Builders of model cars and small robots need a standard-size servo that turns a steering arm or a joint to the angle named by a pulse on its lead, and holds it there. Plastic gears strip when a wheel hits a kerb, so they ask for metal gears. The servo must drop into the mounting bays, horns and receivers they already own. It is used dry.

This is a cheap-to-middle product, and cost counts in every choice. We make small geared drives. The tool budget allows simple tools that open straight for the larger parts, and assembly is by hand with bench presses.

| Need | Target or limit |
|---|---|
| Volume | 50,000 a year |
| Supply | 4.8 to 6 V, no more than 3 A |
| Stall torque at 6 V | 0.9 N m (90 N on a 10 mm horn) |
| Torque held for minutes | 0.32 N m |
| Speed at 6 V, no load | 60° in 0.15 s or less |
| Travel | 180° by command, with hard stops beyond |
| Free play at the output | 1.2° at most |
| Mass | 65 g at most |
| Mounting bay | cut-out 41 x 21 mm in a 2 mm plate; four 4.5 mm holes on 48 to 49 x 10 mm |
| Output axis | about 10 mm from the middle of the bay, toward the lead |
| Room | 32 mm below the plate's upper face, 20 mm above it; 62 mm over the mounting ears |
| Horn | 25-tooth spline, 5.9 mm across; M3 screw |
| Lead | 240 mm or longer; three-way plug, 2.54 mm pitch, for 0.64 mm pins |

# The design

**What the motor has to give**

The horn must reach 0.9 N m at stall and about 400°/s (7 rad/s) unloaded. A brushed motor peaks at a quarter of the product of the two, so 0.9 x 7 / 4 = 1.6 W at the horn. I allow 60 % efficiency for the gears, which asks 2.6 W of the motor. A 17 x 19 mm can motor with 2.3 ohm and 18,000 rpm fits the case. With 0.15 ohm for lead and bridge it draws 6 / 2.45 = 2.45 A at stall and gives 7.1 mN m.

These figures bracket the ratio. Torque needs at least 0.9 / (0.0071 x 0.6) = 211. Speed, with 5 % lost to grease, allows at most 18,000 x 0.95 x 6 / 400 = 256. I take 225.

**Fitting 225 : 1 over a 20 mm wide case**

The body may be barely 41 x 21 mm. I make it 40.6 x 20.5 at its widest, with 1.1 mm walls. Motor and position sensor stand side by side below a deck, and the gears lie above it. A motor lying flat would need a crown gear, whose depth of mesh someone must set by hand. Standing up, it drives plain spur gears.

Three meshes would save a gear. The widest output wheel that leaves 0.9 mm of wall beside it is 17.65 mm, which with a 12-tooth pinion of module 0.5 gives 34 : 12. The other two would then need 8.9 each: a 9-tooth pinion of module 0.3 against 80 teeth, 24 mm across. That doesn't fit, so I use four:

| Mesh | Module | Teeth | Centres |
|---|---|---|---|
| Motor to gear 1 | 0.3 | 9 : 51 | 9 mm |
| Gear 1 to gear 2 | 0.3 | 12 : 48 | 9 mm |
| Gear 2 to gear 3 | 0.4 | 10 : 35 | 9 mm |
| Gear 3 to output | 0.5 | 12 : 34 | 11.5 mm |

Three equal centres let the train fold back on itself. Gears 1 and 3 share a centre pin, and gear 2 turns on a pin directly over the motor. A pin for each gear would add another pair of sockets to hold in position. The price of folding is a hood on the deck, which carries the outer pin above the motor pinion. Gear 2 is a hollow hat over that hood, and gear 1 reaches the motor pinion through a window in it.

The product is 224.8. Stall torque is 7.07 mN m x 224.8 x 0.6 = 0.95 N m, and 60° takes 60 / 456 = 0.13 s at full speed.

**Teeth, pins and what they're made of**

At stall the last mesh carries 0.95 / 0.0085 = 112 N. With about 3.8 mm of face in mesh and a form factor near 0.33, the output teeth see 112 / (3.8 x 0.5 x 0.33) = 180 MPa at the root. Half-hard C360 yields at about 310; fatigue from repeated stalls has still to be worked out. The flanks are worse off: steel on brass at a relative radius of 0.76 mm gives about 1,000 MPa at stall and 580 at a third of it. A steel output gear would last longer. I keep brass for now because this part has the most cutting (two bearing seats, slot, thread, teeth and spline), and I make its face as wide as the height allows.

Wheels 1 and 2 are brass. Wheel 3 and its pinion are tempered 42CrMo4. Pinion 2 is case-hardened 16MnCr5 and runs on its greased pin, because a 3 mm bore for a bush would leave only 0.16 mm under its teeth. Pinion 3 has room for a bronze bush, bonded in because a press would close so thin a tube. Pinion 1, lightly loaded, is phosphor bronze. The teeth of these three pinions run on as stubs into broached slots in their wheels, so torque passes through shape and the press only keeps the two together.

All the gears are turned from bar and hobbed. Tempered to about 30 HRC, the 42CrMo4 can still be cut, so only pinion 2 needs a heat treatment after hobbing.

**Holding the output shaft**

I take the 90 N at the spline's tip, 6.95 mm above the middle of the upper bearing, with 8.6 mm between the bearings. The upper one then sees 90 x 15.55 / 8.6 = 163 N, and the lower one 73 N. The last mesh adds up to 34 and 85 N, so the worst sums are 197 and 158 N. With the two loads opposed, the upper bearing takes 163 - 34 = 129 N while the lower one takes 158 N, and plain bushes of 6 mm would cost 0.15 x 287 N x 3 mm = 0.13 N m, a seventh of the stall torque. Two 6 x 10 x 2.5 ball bearings avoid most of that.

Placed under the gear, the lower bearing would add its 2.5 mm to the height. I sink it into the gear's underside, on a hollow boss of the deck through which the sensor's shaft rises. The boss bends by 158 x 1.25 = 198 N mm, about 12 MPa at the journal's root. Below it lies the sensor's pilot, with only 0.3 mm of deck above, so a conical foot of 9 mm carries the load outward. Gear 1's well cuts it away on one side, where the stress must be calculated before release.

Each bearing has one ring pressed into or on to a moulding and the other sliding on the gear. No assembly force passes through the balls.

**Three mouldings**

A two-part case with a loose gear plate would put another fit between the two output bearings. I mould the deck into a middle case that is open at both ends: motor and sensor enter from below, most gears from above. Top cover, middle case and bottom cover are PA6-GF30 in straight-pull moulds with 0.5° of draft. The hood's window needs no slide, since the core rises through the motor's pilot and shuts against the cavity there.

Moulded holes hold about 0.05 mm, too loose for a press. The bearing seats therefore have eight crush ribs, and the gear pins sit in six-sided sockets 1.96 mm across flats. The ears' undersides lie in the upper seam, which keeps the parting plane flat.

**Angle, stops and lead**

A 5 kilohm potentiometer with 220° of sweep sits on the output axis. Its split blade springs in the gear's slot, so it adds no play. A 2.5 mm steel pin on the gear meets two posts of the top cover at 95° each way, while the controller stops at 90°. At stall the pin pushes with 0.95 / 0.0059 = 161 N. It overlaps a post by only 1.6 x 0.95 mm, which makes 106 MPa, close to the strength of moist PA6-GF30. The pin has to be longer.

The board hangs on the motor's soldered tabs, which saves two wires. A rubber grommet squeezed between bottom cover and middle case holds the lead.

**Putting it together**

1. Screw the potentiometer in from below. Slide gear 1 sideways under the hood and press the centre pin through it.
2. Push the motor up, its pinion already on, and fit two screws from above. A peg lets it in only with the right polarity.
3. Solder the board, seat the grommet and close the bottom cover.
4. Add the outer pin, gear 2, lower bearing, output gear and gear 3, with grease.
5. Lower the top cover with its bearing. Four 2 x 32 mm screws from below clamp all three mouldings, with 4.9 mm in the top cover.

With the cover off, every gear but the first lifts out. Gear 1 stays captive as long as its pin stays in the deck and doesn't come away with the cover, and a new motor means unsoldering the board.

**Check against the brief**

| Target | Verdict |
|---|---|
| 50,000 a year, low cost | Processes suit the volume; not costed |
| 4.8 to 6 V, 3 A | Met at stall by calculation: 2.45 A at 6 V. Open in a reversal: at most 2.7 A, but only once the controller brakes the motor first |
| 0.9 N m at stall | To be tested: 0.95 N m by calculation at 6 V; 0.9 needs an efficiency of 57 %, and I assume 60 |
| 0.32 N m for minutes | To be tested: at 0.41 N m per ampere and 0.12 A idling, 0.12 + 0.32 / 0.41 = 0.90 A, 1.9 W in the winding |
| 60° in 0.15 s | Not shown: 0.13 s at full speed leaves 0.02 s to lose in the run-up, and working out that loss needs the rotor's inertia. If more is lost, the motor must change |
| 180° and stops | Angles met: 90° each way, stops at 95°. The posts need the longer pin |
| 1.2° play | To be tested: 0.4° from the teeth, about 0.9° estimated with the journals |
| 65 g | Met: 56 g |
| Bay and holes | Met: 40.6 x 20.5 mm; 4.5 mm holes on 48.4 x 10. The lead end swings in first |
| Output axis | Met: 10.1 mm |
| Room | Met: 28.8 mm below, 17.4 above, 56 over the ears |
| Spline and screw | Met: 25 teeth, 5.9 mm, M3 |
| Lead and plug | Met: about 270 mm, 2.54 mm pitch |
| Kerb hits | Open: the gears are metal, but the shock at the horn has to be measured and set against teeth, bearings and posts |

A sudden reversal at full speed would briefly draw (6 + 5.4) / 2.45 = 4.7 A, as the motor's own 5.4 V adds to the supply. The controller therefore has to short the motor through the bridge until the potentiometer shows less than a tenth of full speed, 46°/s, and only then drive it back; this isn't in the model yet. A shorted motor takes nothing from the supply, and the drive back then starts at no more than (6 + 0.54) / 2.45 = 2.7 A. That makes reversals a little slower, and both the delay and the peak current have to be measured.

Some weak spots stay open. Hard stalls will mark the brass flanks in time, so the output gear must go to 42CrMo4 unless the buyer, who hasn't been asked yet, settles for that wear. The centre pin's socket in the cover sees an estimated 81 MPa on its flats at stall, which needs an endurance test (and a metal sleeve, should the flats give). So does running into the stops at full speed. Shaft and seams have no seals, so water and fine dust can get in. A long stall puts 2.45² x 2.3 = 14 W into a motor shut in plastic, so after two seconds the controller cuts the current back to 0.9 A, that of the load held for minutes. By then some 2 g of copper have warmed by an estimated 36 °C, which has to be measured.

design.py (build123d, millimetres) builds the pieces and their assembly, and ends with product, the parts list, where each made piece names the folder of its shop programs. Its other words: bodies: what moves as one, the first standing still; joins: how the copies of a body hold; joints: a tree, each at 0 in the pose drawn; stops: copies that meet at the end of a range; couples: gears, screws, belts and cables; cables: drawn only; order: each copy with the way it comes from, and how far; show: about six seconds of the product at work; yearly: how many are made in a year; spec: the ratings, loads, sizes and flows of such a product; drives: what moves each axis; tools: tool points with their payload. Part 1 of 2:

FILE: design.py
"""Standard-size metal-gear hobby servo: 0.9 N m, 225 : 1, 25-tooth spline. x runs toward the output end."""
import math

from build123d import *


# ---- Case
CASE_L, CASE_W, CASE_H = 40.6, 20.5, 40.8  # widest at the lower seam
CORNER_R = 0.9
EDGE_R = 0.3
WALL, INSIDE_R = 1.1, 0.3
DRAFT, SHUT_OFF_DRAFT = 0.5, 3
SLOPE = math.tan(math.radians(DRAFT))
PLAY = 0.05  # at spigots and lips, and under each gear
LEAD_IN = 0.2
LOW_SEAM_Z, SEAM_Z = 4.3, 28.8
COVER_L, COVER_W = (size - 2 * SLOPE * (SEAM_Z - LOW_SEAM_Z) for size in (CASE_L, CASE_W))
SCREW_X, SCREW_Y = 17.85, 7.8
SCREW_PLACES = [(i * SCREW_X, j * SCREW_Y) for i in (-1, 1) for j in (-1, 1)]
SCREW_D, SCREW_PITCH, SCREW_CORE_D = 2, 0.8, 1.5  # thread-forming, for plastics
CASE_SCREW_L, CASE_SCREW_THREAD_L, CASE_SCREW_HEAD_D, SCREW_HEAD_H = 32, 9, 3.6, 1.3
SCREW_CLEAR_D, SCREW_PILOT_D = 2.2, 1.7
LOW_PILOT_DEPTH, HIGH_PILOT_DEPTH = 6.5, 8.5  # under the shoulder and at the output end
COLUMN_R, TUBE_R = 2, 1.9  # round the screws in the covers and in the middle case
PILOT_PLAY = 0.1  # across the potentiometer's pilot
CRUSH, RIB_RELIEF, CRUSH_RIBS = 0.04, 0.03, 8  # moulded seats hold 0.05 across, so they grip by ribs: crushed a side, room a side between them

# ---- Gear train: (module, pinion teeth, wheel teeth, profile shift, backlash off each tooth)
MESH_1 = (0.3, 9, 51, 0.4, 0.035)
MESH_2 = (0.3, 12, 48, 0.4, 0.035)
MESH_3 = (0.4, 10, 35, 0.4, 0.02)
MESH_4 = (0.5, 12, 34, 0.3, 0.015)  # pins and bearings are centred by crushed flats and ribs, whose centres the moulds hold within 0.03
PRESSURE_ANGLE = 20
TIP_CUT = 0.025  # off the tips of the teeth
OUTPUT_X = 10.1
CENTRE_X = OUTPUT_X - MESH_4[0] * (MESH_4[1] + MESH_4[2]) / 2
MOTOR_X = CENTRE_X - MESH_1[0] * (MESH_1[1] + MESH_1[2]) / 2  # the outer pin stands over the motor
RATIO = math.prod(wheel / pinion for _, pinion, wheel, *_ in (MESH_1, MESH_2, MESH_3, MESH_4))
PIN_D, CENTRE_PIN_L, OUTER_PIN_L = 2, 13.5, 8.5  # ground needles, which are never over size; the centre one reaches up into the roof's boss
SOCKET_SPARE, SOCKET_FLATS = 0.25, 1.96  # room above each pin; the six-sided sockets of deck and cover, whose flats it crushes
GEAR_BORE_D = 2.03  # the stock reamer over the pin's size
GEAR_CHAMFER = 0.1
END_FLOAT = 0.25  # of each stack of gears, and of the output, between deck and cover; the tolerances add up to 0.22
WHEEL_GAP = 2 * END_FLOAT  # between wheels that pass over each other
PRESS = 0.02
WHEEL_1_Z, WHEEL_1_H, PINION_1_H = 28.05, 0.9, 2.2
WHEEL_2_Z, WHEEL_2_H, PINION_2_H = WHEEL_1_Z + WHEEL_1_H + WHEEL_GAP, 1.2, 2.7
HAT_D, HAT_H, HAT_BORE_D, HAT_WEB = 9.4, 5.6, 7.6, 2
WHEEL_3_Z, WHEEL_3_H = 35.6, 2
BUSH_D, BOND_GAP = 3, 0.03
# A pinion's teeth run on as stubs, and are pressed into the broached bore of its wheel: (mesh, bore, across the slots, angle of the first, interference)
SEAT_1, SEAT_2, SEAT_3 = (MESH_2, 3.5, 3.9, 180 / MESH_2[1], PRESS), (MESH_3, 3.5, 4.2, 0, PRESS), (MESH_4, 5.5, 6.3, 180 / MESH_4[1], 2 * PRESS)
PINION_3_H = WHEEL_3_Z - (WHEEL_1_Z + WHEEL_1_H + PINION_1_H + PLAY)
PINION_2_Z = WHEEL_2_Z + HAT_H
MOTOR_PINION_H, MOTOR_PINION_GRIP = 2.5, 0.025  # pressed on flush with the shaft's end

# ---- Output gear. Each bearing has one ring pressed into a moulding, and the other sliding on the gear, so that no press goes through the balls
BEARING_BORE_D, BEARING_D, BEARING_H = 6, 10, 2.5  # MR106
BEARING_INNER_D, BEARING_OUTER_BORE_D, BEARING_CHAMFER = 7.2, 8.8, 0.15
BEARING_RELIEF_D, BEARING_RELIEF = 8.4, 0.25  # over the lower bearing's inner ring
JOURNAL_D, GEAR_SEAT_D = BEARING_BORE_D - 0.01, BEARING_D + 0.01  # g6 and G7
OUTPUT_Z, SKIRT_D = 29.4, 12
OUTPUT_WHEEL_Z, OUTPUT_WHEEL_H = 31.1, 3.9
SHOULDER_D, UPPER_BEARING_Z = 7, 38
NECK_Z, NECK_D, SPLINE_Z, TIP_Z = 41.3, 5.1, 42.7, 46.2
SPLINE_D, SPLINE_TEETH = 5.9, 25  # the common 25T servo horn spline
SPLINE_ROOT_D, SPLINE_CHAMFER = 5.25, 0.4  # its grooves are vees of 90 degrees
JOURNAL_CHAMFER = 0.3
HORN_THREAD_D, HORN_PITCH, HORN_THREAD_L, HORN_DRILL_L, HORN_SINK_D = 3, 0.5, 5.5, 7.5, 3.3  # M3 horn screw
SLOT_W, SLOT_L, SLOT_DEPTH, SLOT_CHAMFER = 1.5, 5, 3.5, 0.3  # so deep that the potentiometer's blade enters before the lower bearing
STOP_PIN_D, STOP_PIN_L, STOP_PIN_R, STOP_PIN_IN, STOP_PIN_GRIP = 2.5, 4, 5.9, 2.5, 0.03  # a plain pin, ground within 0.006 and pressed down to the flat floor of its hole
TRAVEL, COMMAND_TRAVEL = 95, 90  # each way: to the hard stops, and as far as the controller goes
DRILL_POINT = 118

# ---- Top cover
SHOULDER_Z, LEDGE_Z, LEDGE_END_Z = 36.5, 39.3, 37.4
LEDGE_FROM_X, LEDGE_TO_X = -3.7, 17.2
ROOF_Z, ROOF_W, ROOF_END_X, ROOF_DRAFT = 40, 17.6, 19, 2
ROOF_FOOT_X, ROOF_BROW_X = -18.7, -16.9
ROOF_CORNER_R = 0.45
RELIEF_DEPTH = 0.35
GROOVE_X, GROOVE_W, GROOVE_R, PAD_CORNER_R = -1.15, 1.45, 3.6, 0.7
ROOF_RIB_W, ROOF_RING_R = 0.7, 3.1
PLINTH_X, PLINTH_L, PLINTH_W = -11.35, 10.8, 16.9
LABEL_L, LABEL_W, LABEL_T, LABEL_R = 10.1, 16.1, 0.1, 0.5
PLINTH_Z = CASE_H - LABEL_T
ROOF_BOSS_D = 4.5
COLLAR_D, COLLAR_TOP_D, COLLAR_Z, COLLAR_HOLE_D = 13, 11.4, 41.5, 6.7
TAB_SPAN, TAB_W, TAB_T, TAB_CORNER_R = 56, 18, 3.5, 0.5
TAB_HOLE_D, TAB_HOLES_X, TAB_HOLES_Y = 4.5, 48.4, 10  # standard servo bay, 48 to 49 x 10
TAB_POCKET_L, TAB_POCKET_W, TAB_POCKET_DEPTH = 5, 3, 2
GUSSET_T, GUSSET_L, GUSSET_H, GUSSET_KNEE_L, GUSSET_KNEE_H = 1.2, 3.7, 1.9, 2.7, 1.3
BLEND_R = 0.15  # along the edges of roof, gussets and tab holes
CEILING_Z, CEILING_W = 38.5, 15.2
BEARING_RING_D, PIN_BOSS_D = 12.2, 3.8
POST_T, POST_REACH, POST_Z, POST_NOTCH = 4.2, 5.2, 35.4, 0.35
WHEEL_PLAY = 0.25  # round the wheels that come near a wall
CENTRE_BOSS_Z, OUTER_BOSS_Z = WHEEL_3_Z + WHEEL_3_H + END_FLOAT - 2 * PLAY, PINION_2_Z + PINION_2_H + END_FLOAT - PLAY

# ---- Middle case, inside
DECK_Z, DECK_UNDER_Z = 27.8, 26.3
SPIGOT_Z, SPIGOT_T, SPIGOT_DRAFT = 29.4, 0.8, 10
CENTRE_PIN_Z, OUTER_PIN_Z = 26.2, 30.9
HOOD_D, HOOD_Z, HOOD_ROOF_D, HOOD_ROOM_D, HOOD_ROOM_Z, HOOD_WINDOW_X = 7, 32.4, 4.4, 4.85, 30, 0.7
DECK_BOSS_D, DECK_FOOT_D, DECK_FOOT_SLOPE = 6.7, 9, 45  # the lower bearing's boss, and its conical foot over the potentiometer's pilot
MOTOR_PAD_D, MOTOR_PAD_W, MOTOR_SCREW_SINK = 9.8, 4.4, 0.3
RIB_T, BEAD_W = 1.3, 0.6
CRADLE_X, CRADLE_Y, POT_RIBS_X = -3.6, 6.1, (6, 12.6)
CLAMP_RIB_T, CLAMP_RIB_Y = 0.9, 1.1

# ---- Motor: 17 mm can
MOTOR_Z, MOTOR_D, MOTOR_L, MOTOR_CAP_L = 25.3, 17, 19, 1.5
MOTOR_BOSS_D, MOTOR_BOSS_H, MOTOR_REAR_BOSS_H = 5, 1.2, 1.8
MOTOR_SHAFT_D, MOTOR_SHAFT_L = 1.5, 4
MOTOR_KEY_X, MOTOR_KEY_HOLE_D, MOTOR_KEY_D, MOTOR_KEY_L = -6, 2, 1.8, 1.6  # a peg of the deck enters the one vent of the motor's face, and so sets its polarity
MOTOR_SCREW_D, MOTOR_SCREW_PITCH, MOTOR_SCREW_L, MOTOR_SCREW_Y = 1.6, 0.35, 4, 6
MOTOR_SCREW_HEAD_D, MOTOR_SCREW_HEAD_H, MOTOR_SCREW_CLEAR_D, MOTOR_THREAD_L = 3.2, 1.3, 1.8, 2.6
MOTOR_TAB_Y, MOTOR_TAB_W, MOTOR_TAB_T, MOTOR_TAB_L = 6.2, 1.5, 0.3, 2.2
VOLTS, MOTOR_RPM, MOTOR_OHMS, IDLE_AMPS = 6, 18000, 2.3, 0.12
CIRCUIT_OHMS, EFFICIENCY, IDLE_DRAG = 0.15, 0.6, 0.05  # of lead and bridge; of meshes and journals at a friction of 0.2; speed lost to the greased train
TORQUE_PER_AMP = (VOLTS - IDLE_AMPS * MOTOR_OHMS) / (MOTOR_RPM * math.pi / 30)
STALL_AMPS = VOLTS / (MOTOR_OHMS + CIRCUIT_OHMS)
OUTPUT_SPEED = round(MOTOR_RPM * (1 - IDLE_DRAG) * 6 / RATIO)
LASTING_SHARE = 1 / 3  # of the stall torque

# ---- Potentiometer
POT_L, POT_W, POT_H, POT_SWEEP = 11, 10.4, 4.6, 220
POT_BUSH_D, POT_BUSH_H = 5, 1
POT_SHAFT_D, POT_SHAFT_L, POT_BLADE_T, POT_BLADE_L = 3.5, 8.9, 1.4, 3.6
POT_SLIT_W, POT_SLIT_L = 0.35, 2.8  # the blade is split into two leaves
POT_LAND_T, POT_LAND_L, POT_TIP_T, POT_TIP_L = 1.59, 0.3, 1.1, 0.6  # across their free lands, which the slot bends in by 0.045 each; their wedge tip
POT_TAG_PITCH, POT_TAG_L, POT_TAG_X = 2.5, 1.5, 4.5
POT_SCREW_X, POT_SCREW_L, POT_SCREW_HEAD_D, POT_BOSS_D = 2.45, 5, 7, 4.1
POT_NIP, POT_PILOT_SPARE = 0.2, 0.5  # the boss is shorter than the body, so that the screw's flange always clamps it

# ---- Bottom cover
FLOOR_T = 1.2
BASE_EDGE_R = 0.9
NOTCH_H, NOTCH_SIZE = 1.7, 4.6
LIP_T, LIP_H, LIP_L, END_LIP_L = 0.8, 0.8, 28, 8
BOARD_POST_Y, BOARD_PLAY = 7.6, 0.1
SADDLE_W = 9.6

# ---- Board
BOARD_L, BOARD_W, BOARD_T, BOARD_Z = 35.2, 17.2, 0.8, 5.2
BOARD_NOTCH_X, BOARD_NOTCH_Y, BOARD_NOTCH_R = 15.3, 5.3, 1
BOARD_BOSS_HOLE_D, BOARD_TAB_HOLE_D = 5.4, 1.8
LEAD_PAD_X, LEAD_PAD_PITCH, LEAD_HOLE_D = 13.9, 2.2, 0.9
POT_PAD_X, POT_HOLE_D = 11.4, 0.7

# ---- Lead, grommet and plug
CORE_D, POT_WIRE_D = 1.3, 0.8
POT_WIRE_BOW = [(8.6, 9, -1, 0.2), (5.8, 12.4, 0, 1), (8.8, 15.7, 1, 0.1), (11.6, 16.2, 1, 0.3)]  # (x, z, heading): slack to lift the board
GROMMET_NECK_W, GROMMET_NECK_H, GROMMET_NECK_L, GROMMET_NECK_R = 6.2, 2.6, 2.5, 0.3  # clamped between a saddle of the bottom cover and the middle case
GROMMET_FLANGE, GROMMET_FLANGE_T, GROMMET_NOSE_L, GROMMET_TAPER = 0.5, 0.8, 3.5, 4
GROMMET_Z = LOW_SEAM_Z - GROMMET_NECK_H / 2  # so low that the servo swings into the standard bay of 41 x 21 in a plate of 2; a thicker plate bends the nose aside
GROMMET_SQUEEZE, GROMMET_GRIP = 0.2, 0.2  # neck over its notch, bore under the lead: the rubber is squeezed by a quarter
PINCH_H, PINCH_W, PINCH_X = 0.15, 0.6, (-0.6, -1.9)  # two ribs round the bore bite into the lead's insulation
PLUG_L, PLUG_W, PLUG_T, PLUG_PITCH = 14, 7.8, 2.6, 2.54  # three-way servo plug, 2.54 pitch
PLUG_ROOM_W, PLUG_ROOM_T, PLUG_NOSE, PLUG_MOUTH = 2, 1.7, 0.7, 1
PLUG_TONGUE_X, PLUG_WINDOW_X, PLUG_WINDOW_L, PLUG_SLIT = 5, 8.4, 1.6, 0.25
CONTACT_X, CONTACT_PIN = 1.5, 0.64
PLUG_AT, PLUG_YAW, PLUG_PITCH_UP, PLUG_LEAN = (-18.8, -22.6, 4.1), -22, 8, 20

UP = (Align.CENTER, Align.CENTER, Align.MIN)
DOWN = (Align.CENTER, Align.CENTER, Align.MAX)


def level(z, down=False):
    """A sketch plane at that height, facing up or down."""
    return Plane((0, 0, z), x_dir=(1, 0, 0), z_dir=(0, 0, -1 if down else 1))


def peg(x, y, d, z0, z1, draft=DRAFT, mode=Mode.ADD):
    """A round boss or cored hole, d across at z0, that narrows toward z1."""
    with Locations(level(z0, z1 < z0).location * Pos(x, y if z1 > z0 else -y)):
        if draft:
            Cone(d / 2, d / 2 - abs(z1 - z0) * math.tan(math.radians(draft)), abs(z1 - z0), align=UP, mode=mode)
        else:
            Cylinder(d / 2, abs(z1 - z0), align=UP, mode=mode)


def lead_in(x, y, d, z, down):
    """The chamfer at the mouth of a hole that runs down or up from z."""
    peg(x, y, d + 2 * LEAD_IN, z, z + (-2 if down else 2) * LEAD_IN, 45, Mode.SUBTRACT)


def ribbed(x, rib_d, plain_d, z0, z1, mode):
    """A journal (added) or a seat (subtracted) with crush ribs over half of its round."""
    with BuildSketch(level(z0)) as section:
        with Locations((x, 0)):
            Circle(max(rib_d, plain_d) / 2)
            with PolarLocations(0, CRUSH_RIBS):
                Rectangle(rib_d, math.pi * rib_d / CRUSH_RIBS / 2, align=(Align.MIN, Align.CENTER), mode=Mode.SUBTRACT)
            Circle(min(rib_d, plain_d) / 2)
    extrude(section.sketch, z1 - z0, dir=(0, 0, 1), mode=mode)


def ribbed_seat(x, d, z0, z1):
    """A moulded seat for a round part of diameter d, which comes from below."""
    ribbed(x, d - 2 * CRUSH, d + 2 * RIB_RELIEF, z0, z1, Mode.SUBTRACT)
    lead_in(x, 0, d, z0, False)


def pin_socket(x, mouth_z, end_z):
    with BuildSketch(level(min(mouth_z, end_z))) as socket, Locations((x, 0)):
        RegularPolygon(SOCKET_FLATS / 2, 6, major_radius=False)
    extrude(socket.sketch, abs(mouth_z - end_z), dir=(0, 0, 1), mode=Mode.SUBTRACT)
    lead_in(x, 0, PIN_D, mouth_z, end_z < mouth_z)


def side_cut(points, width, mode):
    """An outline in x and z, drawn across the case."""
    with BuildSketch(Plane.XZ) as side:
        Polygon(*points, align=None)
    extrude(side.sketch, width / 2, both=True, mode=mode)


def turned(points, mode=Mode.ADD):
    """A half section of (diameter, z), revolved about z."""
    with BuildSketch(Plane.XZ) as half:
        Polygon(*[(d / 2, z) for d, z in points], align=None)
    revolve(half.sketch, Axis.Z, mode=mode)


def case_room(length, width, column_r, z0, z1, draft=DRAFT):
    """The inside of the case between its four screw columns; the sizes hold at z0, and it narrows upward."""
    top_r = column_r + (z1 - z0) * math.tan(math.radians(draft))
    with BuildPart() as room:
        with BuildSketch(level(z0)):
            Rectangle(length, width)
        extrude(amount=z1 - z0, taper=draft)
        with BuildSketch(level(z1, True)):
            with GridLocations(2 * (SCREW_X + top_r), 2 * (SCREW_Y + top_r), 2, 2):
                RectangleRounded(4 * top_r, 4 * top_r, top_r)
        extrude(amount=z1 - z0, taper=draft, mode=Mode.SUBTRACT)
        fillet([e for e in room.edges() if abs((e % 0).Z) > 0.5 and (abs(e.center().X) > SCREW_X + column_r / 4 or abs(e.center().Y) > SCREW_Y + column_r / 4)], INSIDE_R)
    return room.part


def pinion_of(mesh):
    return mesh[0], mesh[1], mesh[3], mesh[4]


def wheel_of(mesh):
    return mesh[0], mesh[2], -mesh[3], mesh[4]


def tip_d(module, teeth, shift, _):
    return module * (teeth + 2 + 2 * shift) - 2 * TIP_CUT


def half_tooth(module, teeth, shift, backlash, r):
    """Half the angle that an involute tooth spans at radius r."""
    pressure, pitch_r = math.radians(PRESSURE_ANGLE), module * teeth / 2
    involute = lambda radius: math.tan(a := math.acos(min(pitch_r * math.cos(pressure) / radius, 1))) - a
    tooth = module * (math.pi / 2 + 2 * shift * math.tan(pressure)) - backlash
    return tooth / (2 * pitch_r) + involute(pitch_r) - involute(r)


def cut_teeth(module, teeth, shift, backlash, z0, z1):
    """Involute tooth gaps from z0 to z1; a tooth points along +x."""
    root_r, out_r = module * (teeth / 2 + shift - 1.25), tip_d(module, teeth, shift, backlash) / 2 + 0.02
    half_gap = lambda r: math.pi / teeth - half_tooth(module, teeth, shift, backlash, r)
    polar = lambda r, side: (r * math.cos(half_gap(r)), side * r * math.sin(half_gap(r)))
    foot_r = root_r + module / 4
    radii = [foot_r + (out_r - foot_r) * k / 5 for k in range(6)]
    with BuildSketch() as gap:
        with BuildLine():
            for side in (1, -1):
                Spline([polar(r, side) for r in radii])
            ThreePointArc(polar(foot_r, 1), (root_r, 0), polar(foot_r, -1))
            Polyline(polar(out_r, 1), (out_r + module, 0), polar(out_r, -1))
        make_face()
    with BuildSketch(level(z0)) as gaps:
        with PolarLocations(0, teeth, start_angle=180 / teeth):
            add(gap.sketch)
    extrude(gaps.sketch, z1 - z0, dir=(0, 0, 1), mode=Mode.SUBTRACT)


def broach_outline(seat):
    """Corners of the broach that cuts a slot for each of a pinion's stubs."""
    mesh, bore_d, seat_d, angle, _ = seat
    flank = [(r, half_tooth(*pinion_of(mesh), r)) for r in (bore_d / 2 - PRESS, (bore_d + seat_d) / 4, seat_d / 2)]
    slot = [*[(r, -a) for r, a in flank], (seat_d / 2, 0), *flank[::-1]]
    starts = [math.radians(angle + 360 * k / mesh[1]) for k in range(mesh[1])]
    return [(r * math.cos(start + a), r * math.sin(start + a)) for start in starts for r, a in slot]


def cut_slots(seat, z0, z1):
    with BuildSketch(level(z0)) as slots:
        Polygon(*broach_outline(seat), align=None)
    extrude(slots.sketch, z1 - z0, dir=(0, 0, 1), mode=Mode.SUBTRACT)


def point_length(d):
    return d / 2 / math.tan(math.radians(DRILL_POINT / 2))


def make_top_cover():
    half_l, tab_z, field_z = COVER_L / 2, SEAM_Z + TAB_T, ROOF_Z - RELIEF_DEPTH
    roof_foot_z = SHOULDER_Z - WALL / 2
    with BuildPart() as roof:
        with BuildSketch(level(roof_foot_z)):
            with Locations(((ROOF_END_X - half_l) / 2, 0)):
                Rectangle(ROOF_END_X + half_l, ROOF_W)
        extrude(amount=ROOF_Z - roof_foot_z, taper=ROOF_DRAFT)
        brow = Vector(ROOF_BROW_X - ROOF_FOOT_X, 0, ROOF_Z - SHOULDER_Z)
        split(bisect_by=Plane((ROOF_BROW_X, 0, ROOF_Z), z_dir=(brow.Z, 0, -brow.X)))
        fillet([e for e in roof.edges() if abs((e % 0).Z) > 0.5], ROOF_CORNER_R)
        fillet(roof.edges().group_by(Axis.Z)[-1], BLEND_R)
    with BuildPart() as room:
        add(case_room(COVER_L - 2 * WALL, COVER_W - 2 * WALL, COLUMN_R, SEAM_Z, LEDGE_Z))
        side_cut([(-half_l, SEAM_Z), (half_l, SEAM_Z), (half_l, LEDGE_END_Z - 1.3 * WALL), (LEDGE_TO_X - WALL / 3, LEDGE_Z - WALL),
                  (LEDGE_FROM_X, LEDGE_Z - WALL), (-half_l, SHOULDER_Z - WALL)], CASE_W, Mode.INTERSECT)
        vault_x, vault_end_x, vault_z = ROOF_BROW_X + WALL, SCREW_X - COLUMN_R - EDGE_R, PLINTH_Z - WALL
        plinth_end_x = PLINTH_X + PLINTH_L / 2 - WALL
        side_cut([(vault_x + EDGE_R, tab_z), (vault_end_x, tab_z), (vault_end_x, CEILING_Z), (plinth_end_x + EDGE_R, CEILING_Z),
                  (plinth_end_x, vault_z), (vault_x + 2 * EDGE_R, vault_z)], CEILING_W, Mode.ADD)
        peg(OUTPUT_X, 0, tip_d(*wheel_of(MESH_4)) + 2 * (WHEEL_PLAY + SLOPE * (POST_Z - SEAM_Z)), SEAM_Z, POST_Z)  # the walls are hollowed round the output wheel
        peg(OUTPUT_X, 0, BEARING_RING_D, CEILING_Z, UPPER_BEARING_Z, mode=Mode.SUBTRACT)
        peg(CENTRE_X, 0, PIN_BOSS_D, CEILING_Z, CENTRE_BOSS_Z, mode=Mode.SUBTRACT)
        peg(MOTOR_X, 0, PIN_BOSS_D, vault_z, OUTER_BOSS_Z, mode=Mode.SUBTRACT)
        post = [(POST_REACH, 0), (CASE_W / 2, 0), (CASE_W / 2, WALL), (COVER_W / 2 - WALL - EDGE_R, WALL), (STOP_PIN_R + STOP_PIN_D / 2, POST_T), (POST_REACH, POST_T)]
        with BuildSketch(level(POST_Z)):  # two posts, notched to bed the stop pin, and thinned where they join the wall
            for side in (1, -1):
                at_stop = Pos(OUTPUT_X, 0) * Rot(0, 0, side * TRAVEL)
                with Locations(at_stop * Pos(0, side * (STOP_PIN_D / 2 - POST_NOTCH))):
                    Polygon(*[(x, side * y) for x, y in post][::side], align=None)
                with Locations(at_stop * Pos(STOP_PIN_R, -side * PLAY)):
                    Circle(STOP_PIN_D / 2 + PLAY, mode=Mode.SUBTRACT)
        extrude(amount=CEILING_Z - POST_Z, mode=Mode.SUBTRACT)
    with BuildPart() as tabs:
        with BuildSketch(level(SEAM_Z)):
            RectangleRounded(TAB_SPAN, TAB_W, TAB_CORNER_R)
        extrude(amount=TAB_T, taper=DRAFT)
        fillet(tabs.edges().group_by(Axis.Z)[-1], EDGE_R / 2)
    with BuildPart() as gussets:
        for end in (1, -1):
            with BuildSketch(Plane.XZ) as gusset:
                Polygon(*[(end * (half_l + x), tab_z + z) for x, z in ((-WALL / 2, 0), (GUSSET_L, 0), (GUSSET_KNEE_L, GUSSET_KNEE_H), (-WALL / 2, GUSSET_H))][::end], align=None)
                fillet(gusset.vertices().sort_by(Axis.Y)[-2], GUSSET_KNEE_H)
            extrude(amount=GUSSET_T / 2, both=True)
        fillet([e for e in gussets.edges() if abs(e.center().Y) > BLEND_R and e.center().Z > tab_z + BLEND_R and abs(e.center().X) > half_l], BLEND_R)
    with BuildPart() as cover:
        with BuildSketch(level(SEAM_Z)):
            RectangleRounded(COVER_L, COVER_W, CORNER_R)
        extrude(amount=ROOF_Z - SEAM_Z, taper=DRAFT)
        side_cut([(-half_l - 1, SEAM_Z), (half_l + 1, SEAM_Z), (half_l + 1, LEDGE_END_Z), (half_l, LEDGE_END_Z), (LEDGE_TO_X, LEDGE_Z), (LEDGE_FROM_X, LEDGE_Z),
                  (-half_l, SHOULDER_Z), (-half_l - 1, SHOULDER_Z)], CASE_W, Mode.INTERSECT)
        fillet([e for e in cover.edges() if e.bounding_box().min.Z > tab_z and (abs(e.center().Y) > 1 or abs(e.center().X) > half_l - 1)], EDGE_R)
        add([roof.part, tabs.part, gussets.part])
        with BuildSketch(level(field_z)):  # cross groove that bends round the boss, and rounds the corners of the collar's pad
            with Locations((GROOVE_X, 0)):
                Rectangle(GROOVE_W + PAD_CORNER_R, CASE_W, align=(Align.MIN, Align.CENTER))
            with Locations((GROOVE_X + GROOVE_W, 0)):
                RectangleRounded(ROOF_END_X, ROOF_W - 2 * (ROOF_Z - roof_foot_z) * math.tan(math.radians(ROOF_DRAFT)), PAD_CORNER_R, align=(Align.MIN, Align.CENTER), mode=Mode.SUBTRACT)
            with Locations((CENTRE_X, 0)):
                Circle(GROOVE_R)
            split(bisect_by=Plane.YZ.offset(GROOVE_X))
        extrude(amount=RELIEF_DEPTH, mode=Mode.SUBTRACT)
        with BuildSketch(level(field_z)):  # sunken field between the plinth and the cross rib
            with Locations((GROOVE_X - ROOF_RIB_W, 0)):
                Rectangle(GROOVE_X - ROOF_RIB_W - PLINTH_X - PLINTH_L / 2, PLINTH_W - ROOF_RIB_W, align=(Align.MAX, Align.CENTER))
            with Locations((CENTRE_X, 0)):
                Circle(ROOF_RING_R, mode=Mode.SUBTRACT)
        extrude(amount=RELIEF_DEPTH, mode=Mode.SUBTRACT)
        with BuildSketch(level(ROOF_Z)):  # plinth for the label
            with Locations((PLINTH_X, 0)):
                RectangleRounded(PLINTH_L, PLINTH_W, ROOF_CORNER_R)
        extrude(amount=PLINTH_Z - ROOF_Z, taper=ROOF_DRAFT)
        fillet(cover.edges().group_by(Axis.Z)[-1], EDGE_R / 2)
        peg(CENTRE_X, 0, ROOF_BOSS_D, field_z, CASE_H, ROOF_DRAFT)
        fillet(cover.edges().group_by(Axis.Z)[-1], EDGE_R)
        with Locations((OUTPUT_X, 0, ROOF_Z)):
            Cone(COLLAR_D / 2, COLLAR_TOP_D / 2, COLLAR_Z - ROOF_Z, align=UP)
        fillet([e for e in cover.edges().filter_by(GeomType.CIRCLE) if e.radius > COLLAR_HOLE_D / 2 and e.arc_center.X > OUTPUT_X / 2], EDGE_R)
        add(room.part, mode=Mode.SUBTRACT)
        seat_z = UPPER_BEARING_Z + BEARING_H
        ribbed_seat(OUTPUT_X, BEARING_D, UPPER_BEARING_Z, seat_z)
        peg(OUTPUT_X, 0, BEARING_OUTER_BORE_D, seat_z, seat_z + BEARING_CHAMFER, 0, Mode.SUBTRACT)
        peg(OUTPUT_X, 0, COLLAR_HOLE_D, seat_z, COLLAR_Z, 0, Mode.SUBTRACT)
        pin_socket(CENTRE_X, CENTRE_BOSS_Z, CENTRE_PIN_Z + CENTRE_PIN_L + SOCKET_SPARE)
        pin_socket(MOTOR_X, OUTER_BOSS_Z, OUTER_PIN_Z + OUTER_PIN_L + SOCKET_SPARE)
        for x, y in SCREW_PLACES:
            peg(x, y, SCREW_PILOT_D, SEAM_Z, SEAM_Z + (HIGH_PILOT_DEPTH if x > 0 else LOW_PILOT_DEPTH), mode=Mode.SUBTRACT)
            lead_in(x, y, SCREW_PILOT_D, SEAM_Z, False)
        with Locations(level(SEAM_Z)):
            with GridLocations(TAB_HOLES_X, TAB_HOLES_Y, 2, 2):
                Cone(TAB_HOLE_D / 2, TAB_HOLE_D / 2 + SLOPE * TAB_T, TAB_T, align=UP, mode=Mode.SUBTRACT)
        fillet([e for e in cover.edges().filter_by(GeomType.CIRCLE).filter_by_position(Axis.Z, tab_z - PLAY, tab_z + PLAY) if e.is_closed], BLEND_R)
        with BuildSketch(level(SEAM_Z)):
            with GridLocations(TAB_HOLES_X, 0, 2, 1):
                RectangleRounded(TAB_POCKET_L, TAB_POCKET_W, TAB_CORNER_R)
        extrude(amount=TAB_POCKET_DEPTH, taper=ROOF_DRAFT, mode=Mode.SUBTRACT)
    return cover.part


def hood_room():
    """The room for the motor pinion. It rises from the motor's pilot, and opens the hood toward wheel 1."""
    with BuildPart() as room:
        peg(MOTOR_X, 0, HOOD_ROOM_D, MOTOR_Z + MOTOR_BOSS_H, HOOD_ROOM_Z, SHUT_OFF_DRAFT)
    return room.part


def grommet_notch():
    """The notch for the grommet's neck, which runs along x through the bottom cover's wall and saddle."""
    with BuildPart() as notch:
        with BuildSketch(Plane.YZ.offset(CASE_L / 2 + 2 * WALL)), Locations((0, LOW_SEAM_Z)):
            RectangleRounded(GROMMET_NECK_W, 2 * GROMMET_NECK_H, GROMMET_NECK_R)
        extrude(amount=-GROMMET_NECK_L - 3 * WALL)
    return notch.part


def make_middle_case():
    waist_z, board_top_z, pot_z = (LOW_SEAM_Z + SEAM_Z) / 2, BOARD_Z + BOARD_T, DECK_UNDER_Z - POT_H
    centre_boss_z, outer_boss_z, journal_z = WHEEL_1_Z - PLAY, PINION_2_Z - HAT_WEB - PLAY, OUTPUT_Z + BEARING_H
    spigot_l, spigot_w = COVER_L - 2 * (WALL + PLAY), COVER_W - 2 * (WALL + PLAY)
    with BuildPart() as room:
        add(case_room(CASE_L - 2 * WALL, CASE_W - 2 * WALL, TUBE_R, LOW_SEAM_Z, DECK_UNDER_Z))
        fillet(room.edges().group_by(Axis.Z)[-1], INSIDE_R - PLAY)
        with BuildSketch(level(DECK_UNDER_Z, True)):  # ribs that cradle motor and potentiometer, and carry the board
            for x, y in ((CRADLE_X, CRADLE_Y), *((x, POT_W / 2 + PLAY) for x in POT_RIBS_X)):
                with Locations((x, (y + CASE_W / 2) / 2), (x, -(y + CASE_W / 2) / 2)):
                    Rectangle(RIB_T, CASE_W / 2 - y)
        extrude(amount=DECK_UNDER_Z - board_top_z, taper=DRAFT, mode=Mode.SUBTRACT)
        with BuildSketch(level(DECK_UNDER_Z, True)):  # four crush beads grip the potentiometer, so that it can neither turn nor tip
            with Locations(*[(x, side * (POT_W / 2 - CRUSH + BEAD_W / 2)) for x in POT_RIBS_X for side in (1, -1)]):
                Circle(BEAD_W / 2)
        extrude(amount=POT_H - 2 * POT_NIP, mode=Mode.SUBTRACT)
        with BuildSketch(level(LOW_SEAM_Z)):  # two ribs of the end wall bear on the grommet's neck
            with Locations((CASE_L / 2 - GROMMET_NECK_L, 0)), GridLocations(0, 2 * CLAMP_RIB_Y, 1, 2):
                Rectangle(GROMMET_NECK_L, CLAMP_RIB_T, align=(Align.MIN, Align.CENTER))
        extrude(amount=DECK_UNDER_Z - LOW_SEAM_Z, taper=-DRAFT, mode=Mode.SUBTRACT)
        with BuildSketch(level(DECK_UNDER_Z, True)):  # pads for the motor and under the centre pin
            with Locations((MOTOR_X, 0)):
                Circle(MOTOR_PAD_D / 2)
                SlotCenterToCenter(2 * MOTOR_SCREW_Y, MOTOR_PAD_W, rotation=90)
            with Locations(((CENTRE_X + POT_SCREW_X) / 2 - EDGE_R, 0)):
                SlotCenterToCenter(POT_SCREW_X - CENTRE_X - 2 * EDGE_R, PIN_BOSS_D)
            with Locations((MOTOR_X + MOTOR_KEY_X / 2, 0)):
                SlotCenterToCenter(abs(MOTOR_KEY_X), MOTOR_KEY_HOLE_D + 2 * EDGE_R)
        extrude(amount=DECK_UNDER_Z - MOTOR_Z, mode=Mode.SUBTRACT)
        peg(MOTOR_X + MOTOR_KEY_X, 0, MOTOR_KEY_D, MOTOR_Z, MOTOR_Z - MOTOR_KEY_L, mode=Mode.SUBTRACT)
        chamfer(room.faces().sort_by_distance((MOTOR_X + MOTOR_KEY_X, 0, MOTOR_Z - MOTOR_KEY_L))[0].edges(), EDGE_R)
        with BuildSketch(level(DECK_UNDER_Z, True)):  # boss for the potentiometer's screw
            with Locations((POT_SCREW_X, 0)):
                Circle(POT_BOSS_D / 2)
        extrude(amount=POT_H - POT_NIP, taper=DRAFT, mode=Mode.SUBTRACT)
    with BuildPart() as hood:
        peg(MOTOR_X, 0, HOOD_D, DECK_Z, HOOD_Z, 1)
        split(bisect_by=Plane((MOTOR_X + HOOD_WINDOW_X, 0, DECK_Z), z_dir=(-1, 0, -SLOPE)))
        peg(MOTOR_X, 0, HOOD_ROOF_D, HOOD_ROOM_Z, HOOD_Z, 1)
        peg(MOTOR_X, 0, PIN_BOSS_D, HOOD_Z, outer_boss_z)
    with BuildPart() as case:
        with BuildSketch(level(LOW_SEAM_Z)):
            RectangleRounded(CASE_L, CASE_W, CORNER_R)
        extrude(amount=SEAM_Z - LOW_SEAM_Z, taper=DRAFT)
        chamfer(case.edges().group_by(Axis.Z)[-1], EDGE_R / 2)
        add(case_room(spigot_l, spigot_w, COLUMN_R + PLAY, SEAM_Z, SPIGOT_Z, SPIGOT_DRAFT))  # locates the top cover
        rim = SPIGOT_T + (SPIGOT_Z - SEAM_Z) * math.tan(math.radians(SPIGOT_DRAFT))
        well_d, corner_r = tip_d(*wheel_of(MESH_1)) + 4 * WHEEL_PLAY, COLUMN_R + PLAY + rim
        with BuildSketch(level(SPIGOT_Z, True)):  # the deck is sunk inside the spigot
            Rectangle(spigot_l - 2 * rim, spigot_w - 2 * rim)
            with GridLocations(2 * (SCREW_X + corner_r), 2 * (SCREW_Y + corner_r), 2, 2):
                RectangleRounded(4 * corner_r, 4 * corner_r, corner_r, mode=Mode.SUBTRACT)
        extrude(amount=SPIGOT_Z - DECK_Z, taper=DRAFT, mode=Mode.SUBTRACT)
        peg(OUTPUT_X, 0, DECK_FOOT_D, DECK_Z, OUTPUT_Z, DECK_FOOT_SLOPE)
        peg(CENTRE_X, 0, well_d, SPIGOT_Z, DECK_Z, mode=Mode.SUBTRACT)
        with Locations((CENTRE_X, 0, SEAM_Z)):  # the spigot is open where gear 1 slides in
            Box(well_d, CASE_W, SPIGOT_Z - SEAM_Z, align=UP, mode=Mode.SUBTRACT)
        add(hood.part)
        peg(CENTRE_X, 0, PIN_BOSS_D, DECK_Z, centre_boss_z)
        peg(OUTPUT_X, 0, DECK_BOSS_D, DECK_Z, OUTPUT_Z)
        ribbed(OUTPUT_X, BEARING_BORE_D + 2 * CRUSH, BEARING_BORE_D - 2 * RIB_RELIEF, OUTPUT_Z, journal_z - 2 * LEAD_IN, Mode.ADD)
        peg(OUTPUT_X, 0, BEARING_BORE_D - 2 * RIB_RELIEF, journal_z - 2 * LEAD_IN, journal_z - PLAY, 30)
        add([room.part, hood_room()], mode=Mode.SUBTRACT)
        ribbed_seat(MOTOR_X, MOTOR_BOSS_D, MOTOR_Z, MOTOR_Z + MOTOR_BOSS_H + LEAD_IN)
        for y in (-MOTOR_SCREW_Y, MOTOR_SCREW_Y):
            peg(MOTOR_X, y, MOTOR_SCREW_CLEAR_D, MOTOR_Z, DECK_Z, 0, Mode.SUBTRACT)
            peg(MOTOR_X, y, MOTOR_SCREW_HEAD_D + LEAD_IN, DECK_Z, DECK_Z - MOTOR_SCREW_SINK, mode=Mode.SUBTRACT)
        pin_socket(CENTRE_X, centre_boss_z, CENTRE_PIN_Z)
        pin_socket(MOTOR_X, outer_boss_z, OUTER_PIN_Z)
        peg(OUTPUT_X, 0, POT_BUSH_D + PILOT_PLAY, DECK_UNDER_Z, DECK_UNDER_Z + POT_BUSH_H + LEAD_IN, 0, Mode.SUBTRACT)
        lead_in(OUTPUT_X, 0, POT_BUSH_D, DECK_UNDER_Z, False)
        peg(OUTPUT_X, 0, POT_SHAFT_D + 2 * LEAD_IN, DECK_UNDER_Z, journal_z, mode=Mode.SUBTRACT)
        peg(POT_SCREW_X, 0, SCREW_PILOT_D, pot_z, pot_z + POT_SCREW_L + POT_PILOT_SPARE, mode=Mode.SUBTRACT)
        lead_in(POT_SCREW_X, 0, SCREW_PILOT_D, pot_z + POT_NIP, False)
        for x, y in SCREW_PLACES:  # cored from both ends
            for z in (LOW_SEAM_Z, SEAM_Z):
                peg(x, y, SCREW_CLEAR_D + SLOPE * (SEAM_Z - LOW_SEAM_Z), z, waist_z, mode=Mode.SUBTRACT)
    return case.part


def make_bottom_cover():
    lip_x, lip_y = CASE_L / 2 - WALL - PLAY, CASE_W / 2 - WALL - PLAY
    with BuildPart() as cover:
        with BuildSketch(level(LOW_SEAM_Z, True)):
            RectangleRounded(CASE_L, CASE_W, CORNER_R)
        extrude(amount=LOW_SEAM_Z, taper=DRAFT)
        with BuildSketch(level(0)):  # corner reliefs for the screw heads
            with GridLocations(CASE_L, CASE_W, 2, 2):
                RectangleRounded(2 * NOTCH_SIZE, 2 * NOTCH_SIZE, COLUMN_R)
        extrude(amount=NOTCH_H, taper=ROOF_DRAFT, mode=Mode.SUBTRACT)
        fillet([e for e in cover.edges().group_by(Axis.Z)[0] if abs(e.center().X) < 1 or abs(e.center().Y) < 1], BASE_EDGE_R)
        with BuildSketch(level(LOW_SEAM_Z, True)) as tray:  # the walls thicken under the lips
            with Locations(((LIP_T + PLAY) / 2, 0)):
                Rectangle(2 * lip_x + PLAY - LIP_T, 2 * (lip_y - LIP_T))
            with GridLocations(CASE_L, CASE_W, 2, 2):
                RectangleRounded(2 * (NOTCH_SIZE + WALL), 2 * (NOTCH_SIZE + WALL), COLUMN_R + WALL, mode=Mode.SUBTRACT)
            fillet([v for v in tray.vertices() if abs(v.X) > lip_x - LIP_T - PLAY or abs(v.Y) > lip_y - LIP_T - PLAY], 2 * INSIDE_R)
        extrude(amount=LOW_SEAM_Z - FLOOR_T, taper=DRAFT, mode=Mode.SUBTRACT)
        fillet(cover.faces().sort_by_distance((0, 0, FLOOR_T))[0].edges(), INSIDE_R)
        with BuildSketch(level(LOW_SEAM_Z)):  # lips that enter the middle case
            with GridLocations(0, 2 * lip_y - LIP_T + PLAY, 1, 2):
                Rectangle(LIP_L, LIP_T - PLAY)
            with Locations((-lip_x + (LIP_T - PLAY) / 2, 0)):
                Rectangle(LIP_T - PLAY, END_LIP_L)
        extrude(amount=LIP_H, taper=ROOF_DRAFT)
        with BuildSketch(level(FLOOR_T)):  # posts that back the board, which hangs on the motor's tabs under the ribs
            for x in (CRADLE_X, POT_RIBS_X[-1]):
                with Locations((x, (BOARD_POST_Y + lip_y - LEAD_IN) / 2), (x, -(BOARD_POST_Y + lip_y - LEAD_IN) / 2)):
                    Rectangle(RIB_T, lip_y - LEAD_IN - BOARD_POST_Y)
        extrude(amount=BOARD_Z - BOARD_PLAY - FLOOR_T, taper=DRAFT)
        for x, y in SCREW_PLACES:
            peg(x, y, SCREW_CLEAR_D, NOTCH_H, LOW_SEAM_Z, 0, Mode.SUBTRACT)
        with BuildSketch(level(FLOOR_T)), Locations((CASE_L / 2 - GROMMET_NECK_L, 0)):  # saddle, with a cheek on each side of the grommet's neck
            Rectangle(GROMMET_NECK_L - WALL / 2, SADDLE_W, align=(Align.MIN, Align.CENTER))
        extrude(amount=LOW_SEAM_Z - FLOOR_T, taper=DRAFT)
        add(grommet_notch(), mode=Mode.SUBTRACT)
    return cover.part


def make_label():
    with BuildPart() as label:
        with BuildSketch():
            RectangleRounded(LABEL_L, LABEL_W, LABEL_R)
        extrude(amount=LABEL_T)
    return label.part


def grommet_bore(length):
    """The way for the lead, length to each side of the root of the grommet's nose."""
    wide, high = 3 * CORE_D - GROMMET_GRIP, CORE_D - GROMMET_GRIP
    with BuildPart() as bore:
        with BuildSketch(Plane.YZ):
            SlotOverall(wide, high)
        extrude(amount=length, both=True)
        for x in PINCH_X:
            with BuildSketch(Plane.YZ.offset(x)):
                SlotOverall(wide, high)
                SlotOverall(wide - 2 * PINCH_H, high - 2 * PINCH_H, mode=Mode.SUBTRACT)
            extrude(amount=PINCH_W / 2, both=True, mode=Mode.SUBTRACT)
    return bore.part


def make_grommet():
    """As moulded, before the case squeezes it on to the three cores. Its flange lies against the saddle; its nose is barely higher than its neck, and lies against the end wall at the sides."""
    wide, high = GROMMET_NECK_W + 2 * GROMMET_FLANGE, GROMMET_NECK_H + GROMMET_SQUEEZE
    with BuildPart() as grommet:
        with BuildSketch(Plane.YZ):
            RectangleRounded(wide, high + 2 * PLAY, GROMMET_FLANGE + GROMMET_NECK_R)
        extrude(amount=GROMMET_NOSE_L, taper=GROMMET_TAPER)
        with BuildSketch(Plane.YZ):
            RectangleRounded(GROMMET_NECK_W + GROMMET_SQUEEZE, high, GROMMET_NECK_R + GROMMET_SQUEEZE / 2)
        extrude(amount=-GROMMET_NECK_L - PLAY)
        with BuildSketch(Plane.YZ.offset(-GROMMET_NECK_L - PLAY)):
            RectangleRounded(wide, GROMMET_NECK_H + 2 * GROMMET_FLANGE, 2 * GROMMET_FLANGE)
        extrude(amount=-GROMMET_FLANGE_T)
        add(grommet_bore(GROMMET_NOSE_L), mode=Mode.SUBTRACT)
    return grommet.part


def output_outline():
    """(diameter, z) of the output gear's outside, from the skirt to the tip; z = 0 is the skirt's face."""
    wheel_d, c, wheel_top_z = tip_d(*wheel_of(MESH_4)), GEAR_CHAMFER, OUTPUT_WHEEL_Z + OUTPUT_WHEEL_H
    points = [(SKIRT_D - 2 * c, OUTPUT_Z), (SKIRT_D, OUTPUT_Z + c), (SKIRT_D, OUTPUT_WHEEL_Z), (wheel_d - 2 * c, OUTPUT_WHEEL_Z), (wheel_d, OUTPUT_WHEEL_Z + c),
              (wheel_d, wheel_top_z - c), (wheel_d - 2 * c, wheel_top_z), (SHOULDER_D, wheel_top_z), (SHOULDER_D, UPPER_BEARING_Z - END_FLOAT), (JOURNAL_D, UPPER_BEARING_Z - END_FLOAT),
              (JOURNAL_D, NECK_Z - JOURNAL_CHAMFER), (JOURNAL_D - 2 * JOURNAL_CHAMFER, NECK_Z), (NECK_D, NECK_Z), (NECK_D, SPLINE_Z), (SPLINE_D, SPLINE_Z),
              (SPLINE_D, TIP_Z - SPLINE_CHAMFER), (SPLINE_D - 2 * SPLINE_CHAMFER, TIP_Z)]
    return [(d, z - OUTPUT_Z) for d, z in points]


def output_recess():
    """(diameter, z) of the seat for the lower bearing."""
    return [(GEAR_SEAT_D + 2 * LEAD_IN, 0), (GEAR_SEAT_D, LEAD_IN), (GEAR_SEAT_D, BEARING_H), (BEARING_RELIEF_D, BEARING_H), (BEARING_RELIEF_D, BEARING_H + BEARING_RELIEF)]


def make_output_gear():
    tip, wheel_z, floor_z = TIP_Z - OUTPUT_Z, OUTPUT_WHEEL_Z - OUTPUT_Z, BEARING_H + BEARING_RELIEF
    tap_drill_d = HORN_THREAD_D - HORN_PITCH
    with BuildPart() as gear:
        turned([(0, floor_z), *output_recess()[::-1], *output_outline(), (HORN_SINK_D, tip), (HORN_THREAD_D, tip - (HORN_SINK_D - HORN_THREAD_D) / 2),
                (HORN_THREAD_D, tip - HORN_THREAD_L), (tap_drill_d, tip - HORN_THREAD_L), (tap_drill_d, tip - HORN_DRILL_L), (0, tip - HORN_DRILL_L - point_length(tap_drill_d))])
        cut_teeth(*wheel_of(MESH_4), wheel_z, wheel_z + OUTPUT_WHEEL_H)
        with BuildSketch(level(SPLINE_Z - OUTPUT_Z)):  # the serration
            depth = SPLINE_D / 2 - SPLINE_ROOT_D / 2 + PRESS
            with PolarLocations(SPLINE_ROOT_D / 2, SPLINE_TEETH):
                Polygon((0, 0), (depth, -depth), (depth, depth), align=None)
        extrude(amount=TIP_Z - SPLINE_Z, mode=Mode.SUBTRACT)
        with BuildSketch(level(floor_z)):  # drives the potentiometer
            SlotOverall(SLOT_L, SLOT_W)
        extrude(amount=SLOT_DEPTH, mode=Mode.SUBTRACT)
        with BuildSketch(level(floor_z)):
            SlotOverall(SLOT_L + 2 * SLOT_CHAMFER, SLOT_W + 2 * SLOT_CHAMFER)
        extrude(amount=SLOT_CHAMFER, taper=45, mode=Mode.SUBTRACT)
        face_z = wheel_z + OUTPUT_WHEEL_H
        peg(STOP_PIN_R, 0, STOP_PIN_D - STOP_PIN_GRIP, face_z, face_z - STOP_PIN_IN, 0, Mode.SUBTRACT)
    return gear.part


def disc_outline(d, height):
    c = GEAR_CHAMFER
    return [(d - 2 * c, 0), (d, c), (d, height - c), (d - 2 * c, height)]

def plain_wheel(mesh, height, seat):
    bore_d = seat[1]
    with BuildPart() as wheel:
        turned([(bore_d, 0), *disc_outline(tip_d(*wheel_of(mesh)), height), (bore_d + 2 * GEAR_CHAMFER, height), (bore_d, height - GEAR_CHAMFER)])
        cut_teeth(*wheel_of(mesh), 0, height)
        cut_slots(seat, 0, height)
    return wheel.part


def pinion_outline(seat, height, seat_l):
    """The teeth stand below z = 0, their stubs above."""
    d, stubs_d, c = tip_d(*pinion_of(seat[0])), seat[2] + seat[4], GEAR_CHAMFER
    return [(d - 2 * c, -height), (d, c - height), (d, 0), (stubs_d, 0), (stubs_d, seat_l - c), (stubs_d - 2 * c, seat_l)]


def pinion(seat, height, seat_l, bore_d):
    with BuildPart() as gear:
        turned([(bore_d, -height), *pinion_outline(seat, height, seat_l), (bore_d + 2 * GEAR_CHAMFER, seat_l), (bore_d, seat_l - GEAR_CHAMFER)])
        cut_teeth(*pinion_of(seat[0]), -height, seat_l)
    return gear.part


WHEEL_1 = (MESH_1, WHEEL_1_H, SEAT_1)
WHEEL_3 = (MESH_3, WHEEL_3_H, SEAT_3)
# Pinions 1 and 2 have no room for a bush and run straight on the greased pins: the lightly loaded first is of bronze, the second is case-hardened.
# Pinion 3 is of tempered steel; its thin bush is bonded in, as a press would close it.
PINION_1 = (SEAT_1, PINION_1_H, WHEEL_1_H, GEAR_BORE_D)
PINION_2 = (SEAT_2, PINION_2_H, HAT_WEB, GEAR_BORE_D)
PINION_3 = (SEAT_3, PINION_3_H, WHEEL_3_H, BUSH_D)
BUSH_OUTLINE = disc_outline(BUSH_D - BOND_GAP, PINION_3_H + WHEEL_3_H)


def make_first_wheel():
    return plain_wheel(*WHEEL_1)


def hat_outline():
    c = GEAR_CHAMFER
    return [*disc_outline(tip_d(*wheel_of(MESH_2)), WHEEL_2_H), (HAT_D, WHEEL_2_H), (HAT_D, HAT_H - 2 * c), (HAT_D - 4 * c, HAT_H)]


def make_second_wheel():
    """A hollow hat that sits over the deck's hood."""
    bore_d = SEAT_2[1]
    with BuildPart() as wheel:
        turned([(HAT_BORE_D, 0), *hat_outline(), (bore_d + 2 * GEAR_CHAMFER, HAT_H), (bore_d, HAT_H - GEAR_CHAMFER), (bore_d, HAT_H - HAT_WEB), (HAT_BORE_D, HAT_H - HAT_WEB)])
        cut_teeth(*wheel_of(MESH_2), 0, WHEEL_2_H)
        cut_slots(SEAT_2, HAT_H - HAT_WEB, HAT_H)
    return wheel.part


def make_third_wheel():
    return plain_wheel(*WHEEL_3)


def make_first_pinion():
    return pinion(*PINION_1)


def make_second_pinion():
    return pinion(*PINION_2)


def make_third_pinion():
    return pinion(*PINION_3)


def make_gear_bush():
    length = BUSH_OUTLINE[-1][1]
    with BuildPart() as bush:
        turned([(GEAR_BORE_D, 0), *BUSH_OUTLINE, (GEAR_BORE_D + 2 * GEAR_CHAMFER, length), (GEAR_BORE_D, length - GEAR_CHAMFER)])
    return bush.part


def make_motor_pinion():
    bore_d = MOTOR_SHAFT_D - MOTOR_PINION_GRIP
    with BuildPart() as gear:
        turned([(bore_d, 0), *disc_outline(tip_d(*pinion_of(MESH_1)), MOTOR_PINION_H), (bore_d + 2 * GEAR_CHAMFER, MOTOR_PINION_H), (bore_d, MOTOR_PINION_H - GEAR_CHAMFER)])
        cut_teeth(*pinion_of(MESH_1), 0, MOTOR_PINION_H)
    return gear.part


def make_board():
    """The bare board; its parts stand on +z, which faces the bottom cover."""
    with BuildPart() as board:
        with BuildSketch():
            Rectangle(BOARD_L, BOARD_W)
            with GridLocations(BOARD_L, BOARD_W, 2, 2):
                RectangleRounded(BOARD_L - 2 * BOARD_NOTCH_X, BOARD_W - 2 * BOARD_NOTCH_Y, BOARD_NOTCH_R, mode=Mode.SUBTRACT)
            with Locations((MOTOR_X, 0)):
                Circle(BOARD_BOSS_HOLE_D / 2, mode=Mode.SUBTRACT)
                with GridLocations(0, 2 * MOTOR_TAB_Y, 1, 2):
                    Circle(BOARD_TAB_HOLE_D / 2, mode=Mode.SUBTRACT)
            for x, pitch, d in ((LEAD_PAD_X, LEAD_PAD_PITCH, LEAD_HOLE_D), (POT_PAD_X, POT_TAG_PITCH, POT_HOLE_D)):
                with Locations((x, 0)), GridLocations(0, pitch, 1, 3):
                    Circle(d / 2, mode=Mode.SUBTRACT)
        extrude(amount=BOARD_T)
    return board.part


# ---- Bought parts
def dowel(d, length):
    with BuildPart() as pin:
        Cylinder(d / 2, length, align=UP)
        chamfer(pin.edges().filter_by(GeomType.CIRCLE), BEARING_CHAMFER)
    return pin.part


def make_centre_pin():
    return dowel(PIN_D, CENTRE_PIN_L)


def make_outer_pin():
    return dowel(PIN_D, OUTER_PIN_L)


def make_stop_pin():
    return dowel(STOP_PIN_D, STOP_PIN_L)


def make_bearing_inner_ring():
    with BuildPart() as ring:
        Cylinder(BEARING_INNER_D / 2, BEARING_H, align=UP)
        Hole(BEARING_BORE_D / 2)
        chamfer(ring.edges().filter_by(GeomType.CIRCLE).group_by(SortBy.RADIUS)[0], BEARING_CHAMFER)
    return ring.part


def make_bearing_outer_ring():
    # The balls and their cage are drawn as a sunken band of this ring
    with BuildPart() as ring:
        Cylinder(BEARING_D / 2, BEARING_H, align=UP)
        chamfer(ring.edges().filter_by(GeomType.CIRCLE), BEARING_CHAMFER)
        peg(0, 0, BEARING_OUTER_BORE_D, 0, EDGE_R, 0, Mode.SUBTRACT)
        peg(0, 0, BEARING_OUTER_BORE_D, BEARING_H - EDGE_R, BEARING_H, 0, Mode.SUBTRACT)
        Hole(BEARING_INNER_D / 2 + PRESS)
    return ring.part


def make_motor():
    with BuildPart() as motor:
        Cylinder(MOTOR_D / 2, MOTOR_L - MOTOR_CAP_L, align=DOWN)
        fillet(motor.edges().group_by(Axis.Z)[-1], CORNER_R)
        peg(0, 0, MOTOR_D - WALL, MOTOR_CAP_L - MOTOR_L, -MOTOR_L, 0)  # brush cap
        peg(0, 0, MOTOR_BOSS_D, -MOTOR_L, -MOTOR_L - MOTOR_REAR_BOSS_H, 0)
        peg(0, 0, MOTOR_BOSS_D, 0, MOTOR_BOSS_H, 0)
        peg(0, 0, MOTOR_SHAFT_D + 2 * PRESS, -MOTOR_L, MOTOR_BOSS_H, 0, Mode.SUBTRACT)
        with Locations((0, 0, -MOTOR_L)), GridLocations(0, 2 * MOTOR_TAB_Y, 1, 2):
            Box(MOTOR_TAB_W, MOTOR_TAB_T, MOTOR_TAB_L, align=DOWN)
        with GridLocations(0, 2 * MOTOR_SCREW_Y, 1, 2):
            Hole(MOTOR_SCREW_D / 2, MOTOR_THREAD_L)
        with Locations((MOTOR_KEY_X, 0)):
            Hole(MOTOR_KEY_HOLE_D / 2, MOTOR_THREAD_L)
    return motor.part


def make_motor_shaft():
    with BuildPart() as shaft:
        peg(0, 0, MOTOR_SHAFT_D, -MOTOR_L, MOTOR_SHAFT_L, 0)
        chamfer(shaft.edges().group_by(Axis.Z)[-1], LEAD_IN)
    return shaft.part


def make_potentiometer():
    with BuildPart() as pot:
        with BuildSketch():
            RectangleRounded(POT_L, POT_W, TAB_CORNER_R)
        extrude(amount=-POT_H)
        peg(0, 0, POT_BUSH_D, 0, POT_BUSH_H, 0)
        peg(0, 0, POT_SHAFT_D + 2 * PRESS, -POT_H / 2, POT_BUSH_H, 0, Mode.SUBTRACT)
        with Locations((POT_TAG_X, 0, -POT_H)), GridLocations(0, POT_TAG_PITCH, 1, 3):
            Box(MOTOR_TAB_T, POT_WIRE_D + LEAD_IN, POT_TAG_L, align=DOWN)
    return pot.part


def make_potentiometer_shaft():
    """Drawn free: in the output gear's slot the two leaves of its blade spring, and drive it without play."""
    root_z, land_z = POT_SHAFT_L - POT_BLADE_L, POT_SHAFT_L - POT_TIP_L
    flank = [(POT_BLADE_T, root_z), (POT_BLADE_T, land_z - POT_LAND_L - POT_TIP_L), (POT_LAND_T, land_z - POT_LAND_L), (POT_LAND_T, land_z), (POT_TIP_T, POT_SHAFT_L)]
    with BuildPart() as shaft:
        peg(0, 0, POT_SHAFT_D, -POT_H / 2, POT_SHAFT_L, 0)
        with BuildSketch(Plane.YZ):
            Polygon((POT_SHAFT_D, POT_SHAFT_L), *[(t / 2, z) for t, z in flank[::-1]], (POT_SHAFT_D, root_z), align=None)
            mirror(about=Plane.YZ)
            with Locations((0, POT_SHAFT_L)):
                Rectangle(POT_SLIT_W, POT_SLIT_L, align=(Align.CENTER, Align.MAX))
        extrude(amount=POT_SHAFT_D, both=True, mode=Mode.SUBTRACT)
    return shaft.part


def pan_screw(d, length, head_d, head_h, thread_l=None):
    """Cross-recessed; the head bears on z = 0. Above a part thread the shank is at the rolling diameter."""
    with BuildPart() as screw:
        Cylinder(head_d / 2, head_h, align=UP)
        fillet(screw.edges().group_by(Axis.Z)[-1], head_h / 3)
        peg(0, 0, (d + SCREW_CORE_D) / 2 if thread_l else d, 0, -length, 0)
        if thread_l:
            peg(0, 0, d, thread_l - length, -length, 0)
        chamfer(screw.edges().group_by(Axis.Z)[0], d / 8)
        for turn in (0, 90):
            with BuildSketch(Plane.XZ.rotated((0, 0, turn))) as recess:
                Polygon((-d / 2, head_h), (-d / 8, head_h / 4), (d / 8, head_h / 4), (d / 2, head_h), align=None)
            extrude(recess.sketch, d / 8, both=True, mode=Mode.SUBTRACT)
    return screw.part


def make_case_screw():
    return pan_screw(SCREW_D, CASE_SCREW_L, CASE_SCREW_HEAD_D, SCREW_HEAD_H, CASE_SCREW_THREAD_L)


def make_potentiometer_screw():
    return pan_screw(SCREW_D, POT_SCREW_L, POT_SCREW_HEAD_D, SCREW_HEAD_H)
